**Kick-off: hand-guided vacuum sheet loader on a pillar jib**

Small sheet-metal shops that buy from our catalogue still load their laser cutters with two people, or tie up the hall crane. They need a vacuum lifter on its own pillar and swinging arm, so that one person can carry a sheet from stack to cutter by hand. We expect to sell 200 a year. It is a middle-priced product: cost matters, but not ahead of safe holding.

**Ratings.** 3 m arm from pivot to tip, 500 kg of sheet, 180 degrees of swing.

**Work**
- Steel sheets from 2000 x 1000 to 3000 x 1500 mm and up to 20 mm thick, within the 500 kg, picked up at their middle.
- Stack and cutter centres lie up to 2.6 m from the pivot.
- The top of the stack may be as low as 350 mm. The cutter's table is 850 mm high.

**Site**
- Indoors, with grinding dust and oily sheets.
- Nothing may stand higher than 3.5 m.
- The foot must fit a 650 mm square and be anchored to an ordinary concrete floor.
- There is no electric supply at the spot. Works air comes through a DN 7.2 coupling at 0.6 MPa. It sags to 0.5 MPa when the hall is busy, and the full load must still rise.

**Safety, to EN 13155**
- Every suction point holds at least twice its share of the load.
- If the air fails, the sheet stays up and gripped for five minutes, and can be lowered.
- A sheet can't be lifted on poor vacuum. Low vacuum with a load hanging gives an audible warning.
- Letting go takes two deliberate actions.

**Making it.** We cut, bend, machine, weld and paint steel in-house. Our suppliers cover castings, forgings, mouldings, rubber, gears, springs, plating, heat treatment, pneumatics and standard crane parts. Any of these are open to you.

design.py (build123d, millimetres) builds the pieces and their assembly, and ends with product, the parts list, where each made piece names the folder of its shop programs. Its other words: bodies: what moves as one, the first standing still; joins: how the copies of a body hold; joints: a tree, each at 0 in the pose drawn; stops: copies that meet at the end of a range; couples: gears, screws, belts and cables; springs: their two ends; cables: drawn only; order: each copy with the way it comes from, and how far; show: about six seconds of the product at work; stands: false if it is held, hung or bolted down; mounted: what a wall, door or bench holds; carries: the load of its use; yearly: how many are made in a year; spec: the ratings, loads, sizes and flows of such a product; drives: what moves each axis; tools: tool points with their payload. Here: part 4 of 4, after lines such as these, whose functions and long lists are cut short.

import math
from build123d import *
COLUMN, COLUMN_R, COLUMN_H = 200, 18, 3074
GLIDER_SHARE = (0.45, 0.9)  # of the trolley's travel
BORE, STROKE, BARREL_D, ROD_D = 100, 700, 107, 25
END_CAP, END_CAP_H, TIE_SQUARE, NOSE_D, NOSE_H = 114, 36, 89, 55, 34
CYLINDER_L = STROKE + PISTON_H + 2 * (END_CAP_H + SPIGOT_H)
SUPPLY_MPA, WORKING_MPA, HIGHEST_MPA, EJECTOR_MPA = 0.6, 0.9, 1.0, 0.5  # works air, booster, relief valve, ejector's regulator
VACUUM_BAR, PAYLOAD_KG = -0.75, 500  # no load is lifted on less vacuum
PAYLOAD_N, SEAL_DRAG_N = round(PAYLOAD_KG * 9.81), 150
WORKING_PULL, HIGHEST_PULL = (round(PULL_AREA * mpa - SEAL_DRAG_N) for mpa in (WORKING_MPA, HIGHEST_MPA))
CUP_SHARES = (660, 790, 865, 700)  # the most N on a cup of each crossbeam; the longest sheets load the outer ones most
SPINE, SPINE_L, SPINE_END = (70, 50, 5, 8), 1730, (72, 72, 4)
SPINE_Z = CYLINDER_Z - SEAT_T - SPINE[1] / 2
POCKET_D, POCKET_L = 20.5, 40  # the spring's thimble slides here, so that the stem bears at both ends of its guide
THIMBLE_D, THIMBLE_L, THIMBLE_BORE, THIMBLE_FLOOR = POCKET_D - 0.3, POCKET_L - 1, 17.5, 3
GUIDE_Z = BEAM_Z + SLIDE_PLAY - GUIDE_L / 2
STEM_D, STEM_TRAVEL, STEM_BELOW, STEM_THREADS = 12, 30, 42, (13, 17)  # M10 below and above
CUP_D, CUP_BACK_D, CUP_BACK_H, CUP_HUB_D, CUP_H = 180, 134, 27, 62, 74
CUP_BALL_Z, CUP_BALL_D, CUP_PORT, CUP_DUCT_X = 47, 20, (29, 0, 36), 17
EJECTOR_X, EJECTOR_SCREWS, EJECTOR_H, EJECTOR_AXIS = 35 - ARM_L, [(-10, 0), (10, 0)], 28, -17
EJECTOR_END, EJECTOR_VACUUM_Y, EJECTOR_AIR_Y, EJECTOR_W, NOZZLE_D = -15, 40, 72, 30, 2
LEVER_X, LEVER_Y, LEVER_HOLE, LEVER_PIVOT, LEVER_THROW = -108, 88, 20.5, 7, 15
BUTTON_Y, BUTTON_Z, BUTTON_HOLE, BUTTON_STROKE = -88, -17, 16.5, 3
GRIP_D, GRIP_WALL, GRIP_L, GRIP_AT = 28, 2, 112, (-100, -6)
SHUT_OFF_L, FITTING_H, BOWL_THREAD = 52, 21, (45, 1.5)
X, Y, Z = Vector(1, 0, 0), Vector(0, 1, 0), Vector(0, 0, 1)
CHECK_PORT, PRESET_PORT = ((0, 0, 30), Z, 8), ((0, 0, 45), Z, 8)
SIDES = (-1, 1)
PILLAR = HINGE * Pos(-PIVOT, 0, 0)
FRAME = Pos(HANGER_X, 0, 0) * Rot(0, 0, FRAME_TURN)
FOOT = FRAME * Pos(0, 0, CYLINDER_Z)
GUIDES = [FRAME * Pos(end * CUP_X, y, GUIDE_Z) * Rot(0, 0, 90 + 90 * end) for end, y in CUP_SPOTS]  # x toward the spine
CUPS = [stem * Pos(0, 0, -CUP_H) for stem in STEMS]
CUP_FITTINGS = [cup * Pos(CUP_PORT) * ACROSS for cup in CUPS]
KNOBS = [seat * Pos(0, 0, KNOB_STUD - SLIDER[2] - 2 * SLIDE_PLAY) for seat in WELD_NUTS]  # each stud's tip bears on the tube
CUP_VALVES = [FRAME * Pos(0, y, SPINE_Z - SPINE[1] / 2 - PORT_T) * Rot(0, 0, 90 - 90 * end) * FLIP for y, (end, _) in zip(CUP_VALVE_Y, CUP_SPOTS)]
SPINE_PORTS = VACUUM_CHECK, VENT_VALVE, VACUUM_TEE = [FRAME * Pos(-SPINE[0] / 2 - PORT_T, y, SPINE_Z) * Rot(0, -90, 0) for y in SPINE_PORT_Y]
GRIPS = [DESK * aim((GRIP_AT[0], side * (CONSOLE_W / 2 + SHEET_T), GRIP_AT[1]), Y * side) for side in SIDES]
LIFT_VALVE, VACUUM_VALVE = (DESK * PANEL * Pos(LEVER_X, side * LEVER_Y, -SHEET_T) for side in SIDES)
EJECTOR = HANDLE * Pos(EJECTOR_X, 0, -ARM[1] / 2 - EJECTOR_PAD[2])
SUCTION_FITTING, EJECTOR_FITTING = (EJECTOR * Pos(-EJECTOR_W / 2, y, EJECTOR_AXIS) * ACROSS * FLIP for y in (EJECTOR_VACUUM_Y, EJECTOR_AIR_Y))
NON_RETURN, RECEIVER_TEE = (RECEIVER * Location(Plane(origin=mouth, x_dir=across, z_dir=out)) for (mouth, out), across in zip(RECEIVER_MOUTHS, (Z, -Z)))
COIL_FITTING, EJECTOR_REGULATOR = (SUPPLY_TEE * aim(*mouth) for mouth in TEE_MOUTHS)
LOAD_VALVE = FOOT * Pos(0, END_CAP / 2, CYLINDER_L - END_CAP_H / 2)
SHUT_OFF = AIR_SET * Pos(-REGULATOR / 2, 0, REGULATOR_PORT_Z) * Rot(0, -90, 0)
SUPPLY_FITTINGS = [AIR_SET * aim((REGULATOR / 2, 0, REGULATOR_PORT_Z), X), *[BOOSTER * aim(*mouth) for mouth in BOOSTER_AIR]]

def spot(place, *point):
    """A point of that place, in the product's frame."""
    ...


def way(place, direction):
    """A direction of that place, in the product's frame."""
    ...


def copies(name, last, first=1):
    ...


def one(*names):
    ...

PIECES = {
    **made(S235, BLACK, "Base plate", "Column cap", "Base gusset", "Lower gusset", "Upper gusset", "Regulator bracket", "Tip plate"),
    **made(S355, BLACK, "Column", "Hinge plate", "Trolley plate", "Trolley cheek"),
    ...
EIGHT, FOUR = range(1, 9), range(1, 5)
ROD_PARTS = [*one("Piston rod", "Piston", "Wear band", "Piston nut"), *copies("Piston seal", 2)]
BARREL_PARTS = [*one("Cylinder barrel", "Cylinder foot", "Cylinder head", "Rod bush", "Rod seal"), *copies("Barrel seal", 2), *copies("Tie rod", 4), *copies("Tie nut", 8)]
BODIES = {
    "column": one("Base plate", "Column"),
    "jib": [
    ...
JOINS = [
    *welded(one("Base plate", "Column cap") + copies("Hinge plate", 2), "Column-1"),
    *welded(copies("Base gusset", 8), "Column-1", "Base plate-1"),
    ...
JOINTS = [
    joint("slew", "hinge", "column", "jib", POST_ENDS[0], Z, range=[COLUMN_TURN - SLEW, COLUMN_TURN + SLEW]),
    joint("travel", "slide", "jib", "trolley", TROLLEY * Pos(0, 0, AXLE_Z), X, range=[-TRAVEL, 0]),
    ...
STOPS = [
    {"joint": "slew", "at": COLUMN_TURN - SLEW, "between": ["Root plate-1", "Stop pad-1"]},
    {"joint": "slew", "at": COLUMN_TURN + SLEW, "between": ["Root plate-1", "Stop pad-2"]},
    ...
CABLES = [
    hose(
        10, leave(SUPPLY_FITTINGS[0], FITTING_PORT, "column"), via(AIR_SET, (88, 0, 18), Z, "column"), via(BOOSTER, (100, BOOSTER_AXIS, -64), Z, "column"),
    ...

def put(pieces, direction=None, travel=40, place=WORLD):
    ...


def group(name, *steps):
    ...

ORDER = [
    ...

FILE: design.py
    group(
        "console", put("Handle arm-1"), put("Arm flange-1", X, 20, FRAME), put("Console-1", -X, 20, FRAME), put("Ejector pad-1", -Z),
        *[put(f"{name}-{k}", Y * side, 20, FRAME) for name in ("Console side", "Grip", "Grip plug") for k, side in zip((1, 2), SIDES)],
        put("Slot grommet-1", Z, 20), put("Window grommet-1", -X, 20, FRAME),
        put(one("Release valve", "Release button"), X, 25, FRAME), put("Button nut-1", -X, 25, FRAME),
        put(one("Lift valve", "Lift lever"), -Z, 70, LIFT_VALVE), put(one("Vacuum valve", "Vacuum lever"), -Z, 70, LIFT_VALVE), put(copies("Valve nut", 2), Z, 70, LIFT_VALVE),
        put(one("Pressure gauge", "Vacuum gauge"), Z, 30, LIFT_VALVE), put(copies("Gauge nut", 2), -Z, 22, LIFT_VALVE),
    ),
    group("ejector", put("Ejector-1"), put("Silencer-1", -Y, 20, FRAME), put(copies("Hose fitting", 2), -X, 20, FRAME)),
    group("warning", put("Warning valve-1"), put("Whistle-1", -Z, 20)),
    group("tank", put("Vacuum tank-1"), put("Tank end-1", -X, 20, FRAME), put("Tank cap-1", X, 20, FRAME), put("Tank neck-1", -X, 20, FRAME)),
    # Spine and tank are welded, leak-tested and painted together. The painted crossbeams slide on, the spine's ends are screwed on, and the frame is pinned to the swivel.
    group(
        "spine", put("Spine-1"), *[put(f"Spine plug-{k}", Y * side, 40, FRAME) for k, side in zip((1, 2), SIDES)],
        put("@tank", X, 40, FRAME), put("Cylinder seat-1", Z - X, 40, FRAME), put("Arm lug-1", -X, 20, FRAME), put("Port bar-1", -Z), put(copies("Port boss", 3), -X, 20, FRAME), put("Valve plate-1", Z),
    ),
    group(
        "frame", put("@spine"),
        *[put(f"@crossbeam {k}", Y * side, SPINE_L / 2, FRAME) for k, side in ((2, -1), (1, -1), (3, 1), (4, 1))],
        *[put(f"@end {k}", Y * side, 40, FRAME) for k, side in zip((1, 2), SIDES)], put(copies("End screw", 2), -Z),
        *[put(name, -X, 120, guide) for k, guide in zip(EIGHT, GUIDES) for name in (f"@holder {k}", f"Beam cap-{k}")],
        *[put([f"Star knob-{k}", f"Knob stud-{k}"], Z, 25, knob) for k, knob in enumerate(KNOBS, 1)],
        put(BARREL_PARTS + ROD_PARTS, Z, 80), put(copies("Cylinder screw", 4), -Z, 80),
        put(copies("Cup valve", 8), -Z), put(one("Vacuum check valve", "Vent valve", "Vacuum tee"), -X, 20, FRAME), put(one("Breather", "Load valve"), Y, 30, FRAME),
        put(one("Idle regulator", "Lift interlock", "Load sensor"), -X, 40, FRAME), put("@warning", -X, 40, FRAME), put(copies("Valve screw", 8), -X, 40, FRAME),
        put("Receiver-1", X, 80, FRAME), put(copies("Receiver screw", 4), X, 80, FRAME), put("Receiver tee-1", Z), put("Non return valve-1", Z), put("Supply tee-1", Z),
        put("Hose fitting-3", Z), put("Ejector regulator-1", -X, 20, FRAME), put("Coil clip-1", Z), put("Clip screw-1", Z),
        *[put(f"@cup {k}", -Z, 110) for k in EIGHT], put(copies("Stem washer", 8), Z), put(copies("Stem nut", 8), Z),
        put("@console", -X, 40, FRAME), put(copies("Arm screw", 2), -X, 25, FRAME), put("@ejector", -Z), put(copies("Ejector screw", 2), -Z, 50),
        put("Rod nut-1", Z, 50), put("Rod clevis-1", Z, 50),
    ),
    put("@frame", -Z, 80),
    put("Clevis pin-1", -Y, 60, FRAME),
    put("Clevis circlip-1", Y, 20, FRAME),
    # Air set and booster come last; then the hoses are run, with the units that hang in them.
    put("Regulator bracket-1", Y, 40, PILLAR),
    put(copies("Bracket screw", 2), Y, 40, PILLAR),
    put(one("Regulator", "Filter bowl"), -Z, 80),
    put("Regulator nut-1", Z, 80),
    put("Shut off valve-1", -X, 40, PILLAR),
    put("Inlet plug-1", -X, 60, PILLAR),
    put("Booster-1", Y, 40, PILLAR),
    put(copies("Booster screw", 4), Y, 100, PILLAR),
    put(["Silencer-2", "Relief valve-1"], -X, 40, PILLAR),
    put(copies("Supply fitting", 3), X, 40, PILLAR),
    put("Vacuum filter-1", -Y, 40, FRAME),
    put("Hose union-1", Y, 40, FRAME),
    {"put": [*copies("Cable tie", 4), "Arm tie-1"], "in_place": "tied"},
]


def passage(bar, start, end, bore):
    return {"of": "air", "bar": bar, "in": start, "out": end, "bore": bore}


def stems_at(value):
    return {f"stem {k}": value for k in EIGHT}


product = {
    "name": "Pneumatic vacuum sheet loader on a pillar jib, 3 m, 500 kg",
    "yearly": 200,
    "pieces": PIECES,
    "bodies": BODIES,
    "joins": JOINS,
    "joints": JOINTS,
    "stops": STOPS,
    "couples": [{"follows": f"glider {k}", "drive": "travel", "ratio": share, "cable": True} for k, share in zip((1, 2), GLIDER_SHARE)],
    "springs": [{"copy": f"Stem spring-{k}", "from": [f"stem {k}", spot(guide, 0, 0, THIMBLE_FLOOR)], "to": ["frame", spot(guide, 0, 0, POCKET_L)]} for k, guide in zip(EIGHT, GUIDES)],
    # Slew, travel and swivel are pushed by hand. The rated load rises at about 50 mm/s; the throttles allow 150 up and 100 down.
    # There is no brake: the load valve holds the lift by shutting the air in, so a sheet that tears off would let the frame spring up.
    "drives": [{"joint": "lift", "by": one("Piston rod", "Cylinder barrel"), "rated": WORKING_PULL, "peak": HIGHEST_PULL, "speed": 50}],
    "tools": [{"on": "Spine-1", "at": spot(FRAME, 0, 0, GUIDE_Z - STEM_BELOW - CUP_H), "payload_kg": PAYLOAD_KG}],
    "cables": CABLES,
    "order": ORDER,
    "show": [
        {"move": {"vacuum lever": LEVER_THROW, "lift lever": LEVER_THROW}, "seconds": 0.3},
        {"move": {"lift": STEM_TRAVEL, **stems_at(-STEM_TRAVEL)}, "seconds": 0.3},
        {"move": {"lift": 430}, "seconds": 1.1},
        {"move": {"lift lever": 0, "slew": 100, "travel": -1200, "swivel": -90}, "seconds": 2},
        {"move": {"lift lever": -LEVER_THROW, "lift": 200 + STEM_TRAVEL}, "seconds": 0.8},
        {"move": {"lift": 200, **stems_at(0)}, "seconds": 0.3},
        {"move": {"lift lever": 0, "vacuum lever": -LEVER_THROW, "release button": BUTTON_STROKE}, "seconds": 0.3},
        {"move": {"vacuum lever": 0, "release button": 0, "lift lever": LEVER_THROW, "lift": 380, **stems_at(-STEM_TRAVEL)}, "seconds": 0.6},
        {"move": {"lift lever": 0, "slew": 0, "travel": 0, "swivel": 0}, "seconds": 1.6},
    ],
    "carries": [{"on": [f"Cup plate-{k}"], "newtons": CUP_SHARES[(k - 1) // 2]} for k in EIGHT],  # each cup's worst share; no one sheet gives all of these at once
    "stands": False,
    "mounted": ["Base plate-1", *copies("Anchor", 8)],  # the anchors are bonded 170 deep in the floor, 11 kN each at the rated load; drawn above it only
    "spec": {
        "grams": 489000,
        "size": [None, None, COLUMN_H],
        "mates": [["Shut off valve-1", "G1/2"], ["Port bar-1", "G1/4"], ["Cylinder seat-1", f"holes {TIE_SQUARE}"]],
        "work": [{"drive": "lift", "by": "fluid", "out": "lift", "travel": STROKE, "newtons": PAYLOAD_N, "rated": WORKING_PULL}],
        "loads": [
            {"on": "Spine-1", "newtons": PAYLOAD_N, "way": [0, 0, -1], "at": spot(FRAME, 0, 0, SPINE_Z)},
            {"on": "Grip-1", "newtons": 400, "way": [0, 0, -1], "at": spot(GRIPS[0], 0, 0, GRIP_L / 2)},
            {"on": "Grip-2", "newtons": 300, "way": way(FRAME, X), "at": spot(GRIPS[1], 0, 0, GRIP_L / 2)},
            {"in": "Cylinder barrel-1", "bar": 10 * HIGHEST_MPA},
        ],
        "flows": [
            passage(10 * SUPPLY_MPA, spot(SHUT_OFF, 0, 0, SHUT_OFF_L + 26), spot(SUPPLY_FITTINGS[0], 0, 0, FITTING_H - 3), 7),  # through the air set
            passage(10 * WORKING_MPA, spot(LOAD_VALVE, 0, 22, -39), spot(FOOT, BORE / 3, 0, CYLINDER_L - 2 * END_CAP_H), 5),  # into the rod-side chamber
            passage(10 * WORKING_MPA, spot(COIL_FITTING, 0, 0, FITTING_H - 3), spot(RECEIVER_TEE, 6, 0, 33), 5),  # through the receiver
            passage(10 * EJECTOR_MPA, spot(EJECTOR_FITTING, 0, 0, FITTING_H - 3), spot(EJECTOR, 0, EJECTOR_END, EJECTOR_AXIS), NOZZLE_D),  # through the nozzle
            passage(VACUUM_BAR, spot(CUP_VALVES[0], 21, 0, 22), spot(VACUUM_CHECK, 0, 0, CHECK_PORT[0][2] - 3), 4),  # through the spine
            passage(VACUUM_BAR, spot(CUPS[0], CUP_DUCT_X, 0, 15), spot(CUP_FITTINGS[0], 0, 0, FITTING_H - 3), 4),  # out of a cup
        ],
    },
}
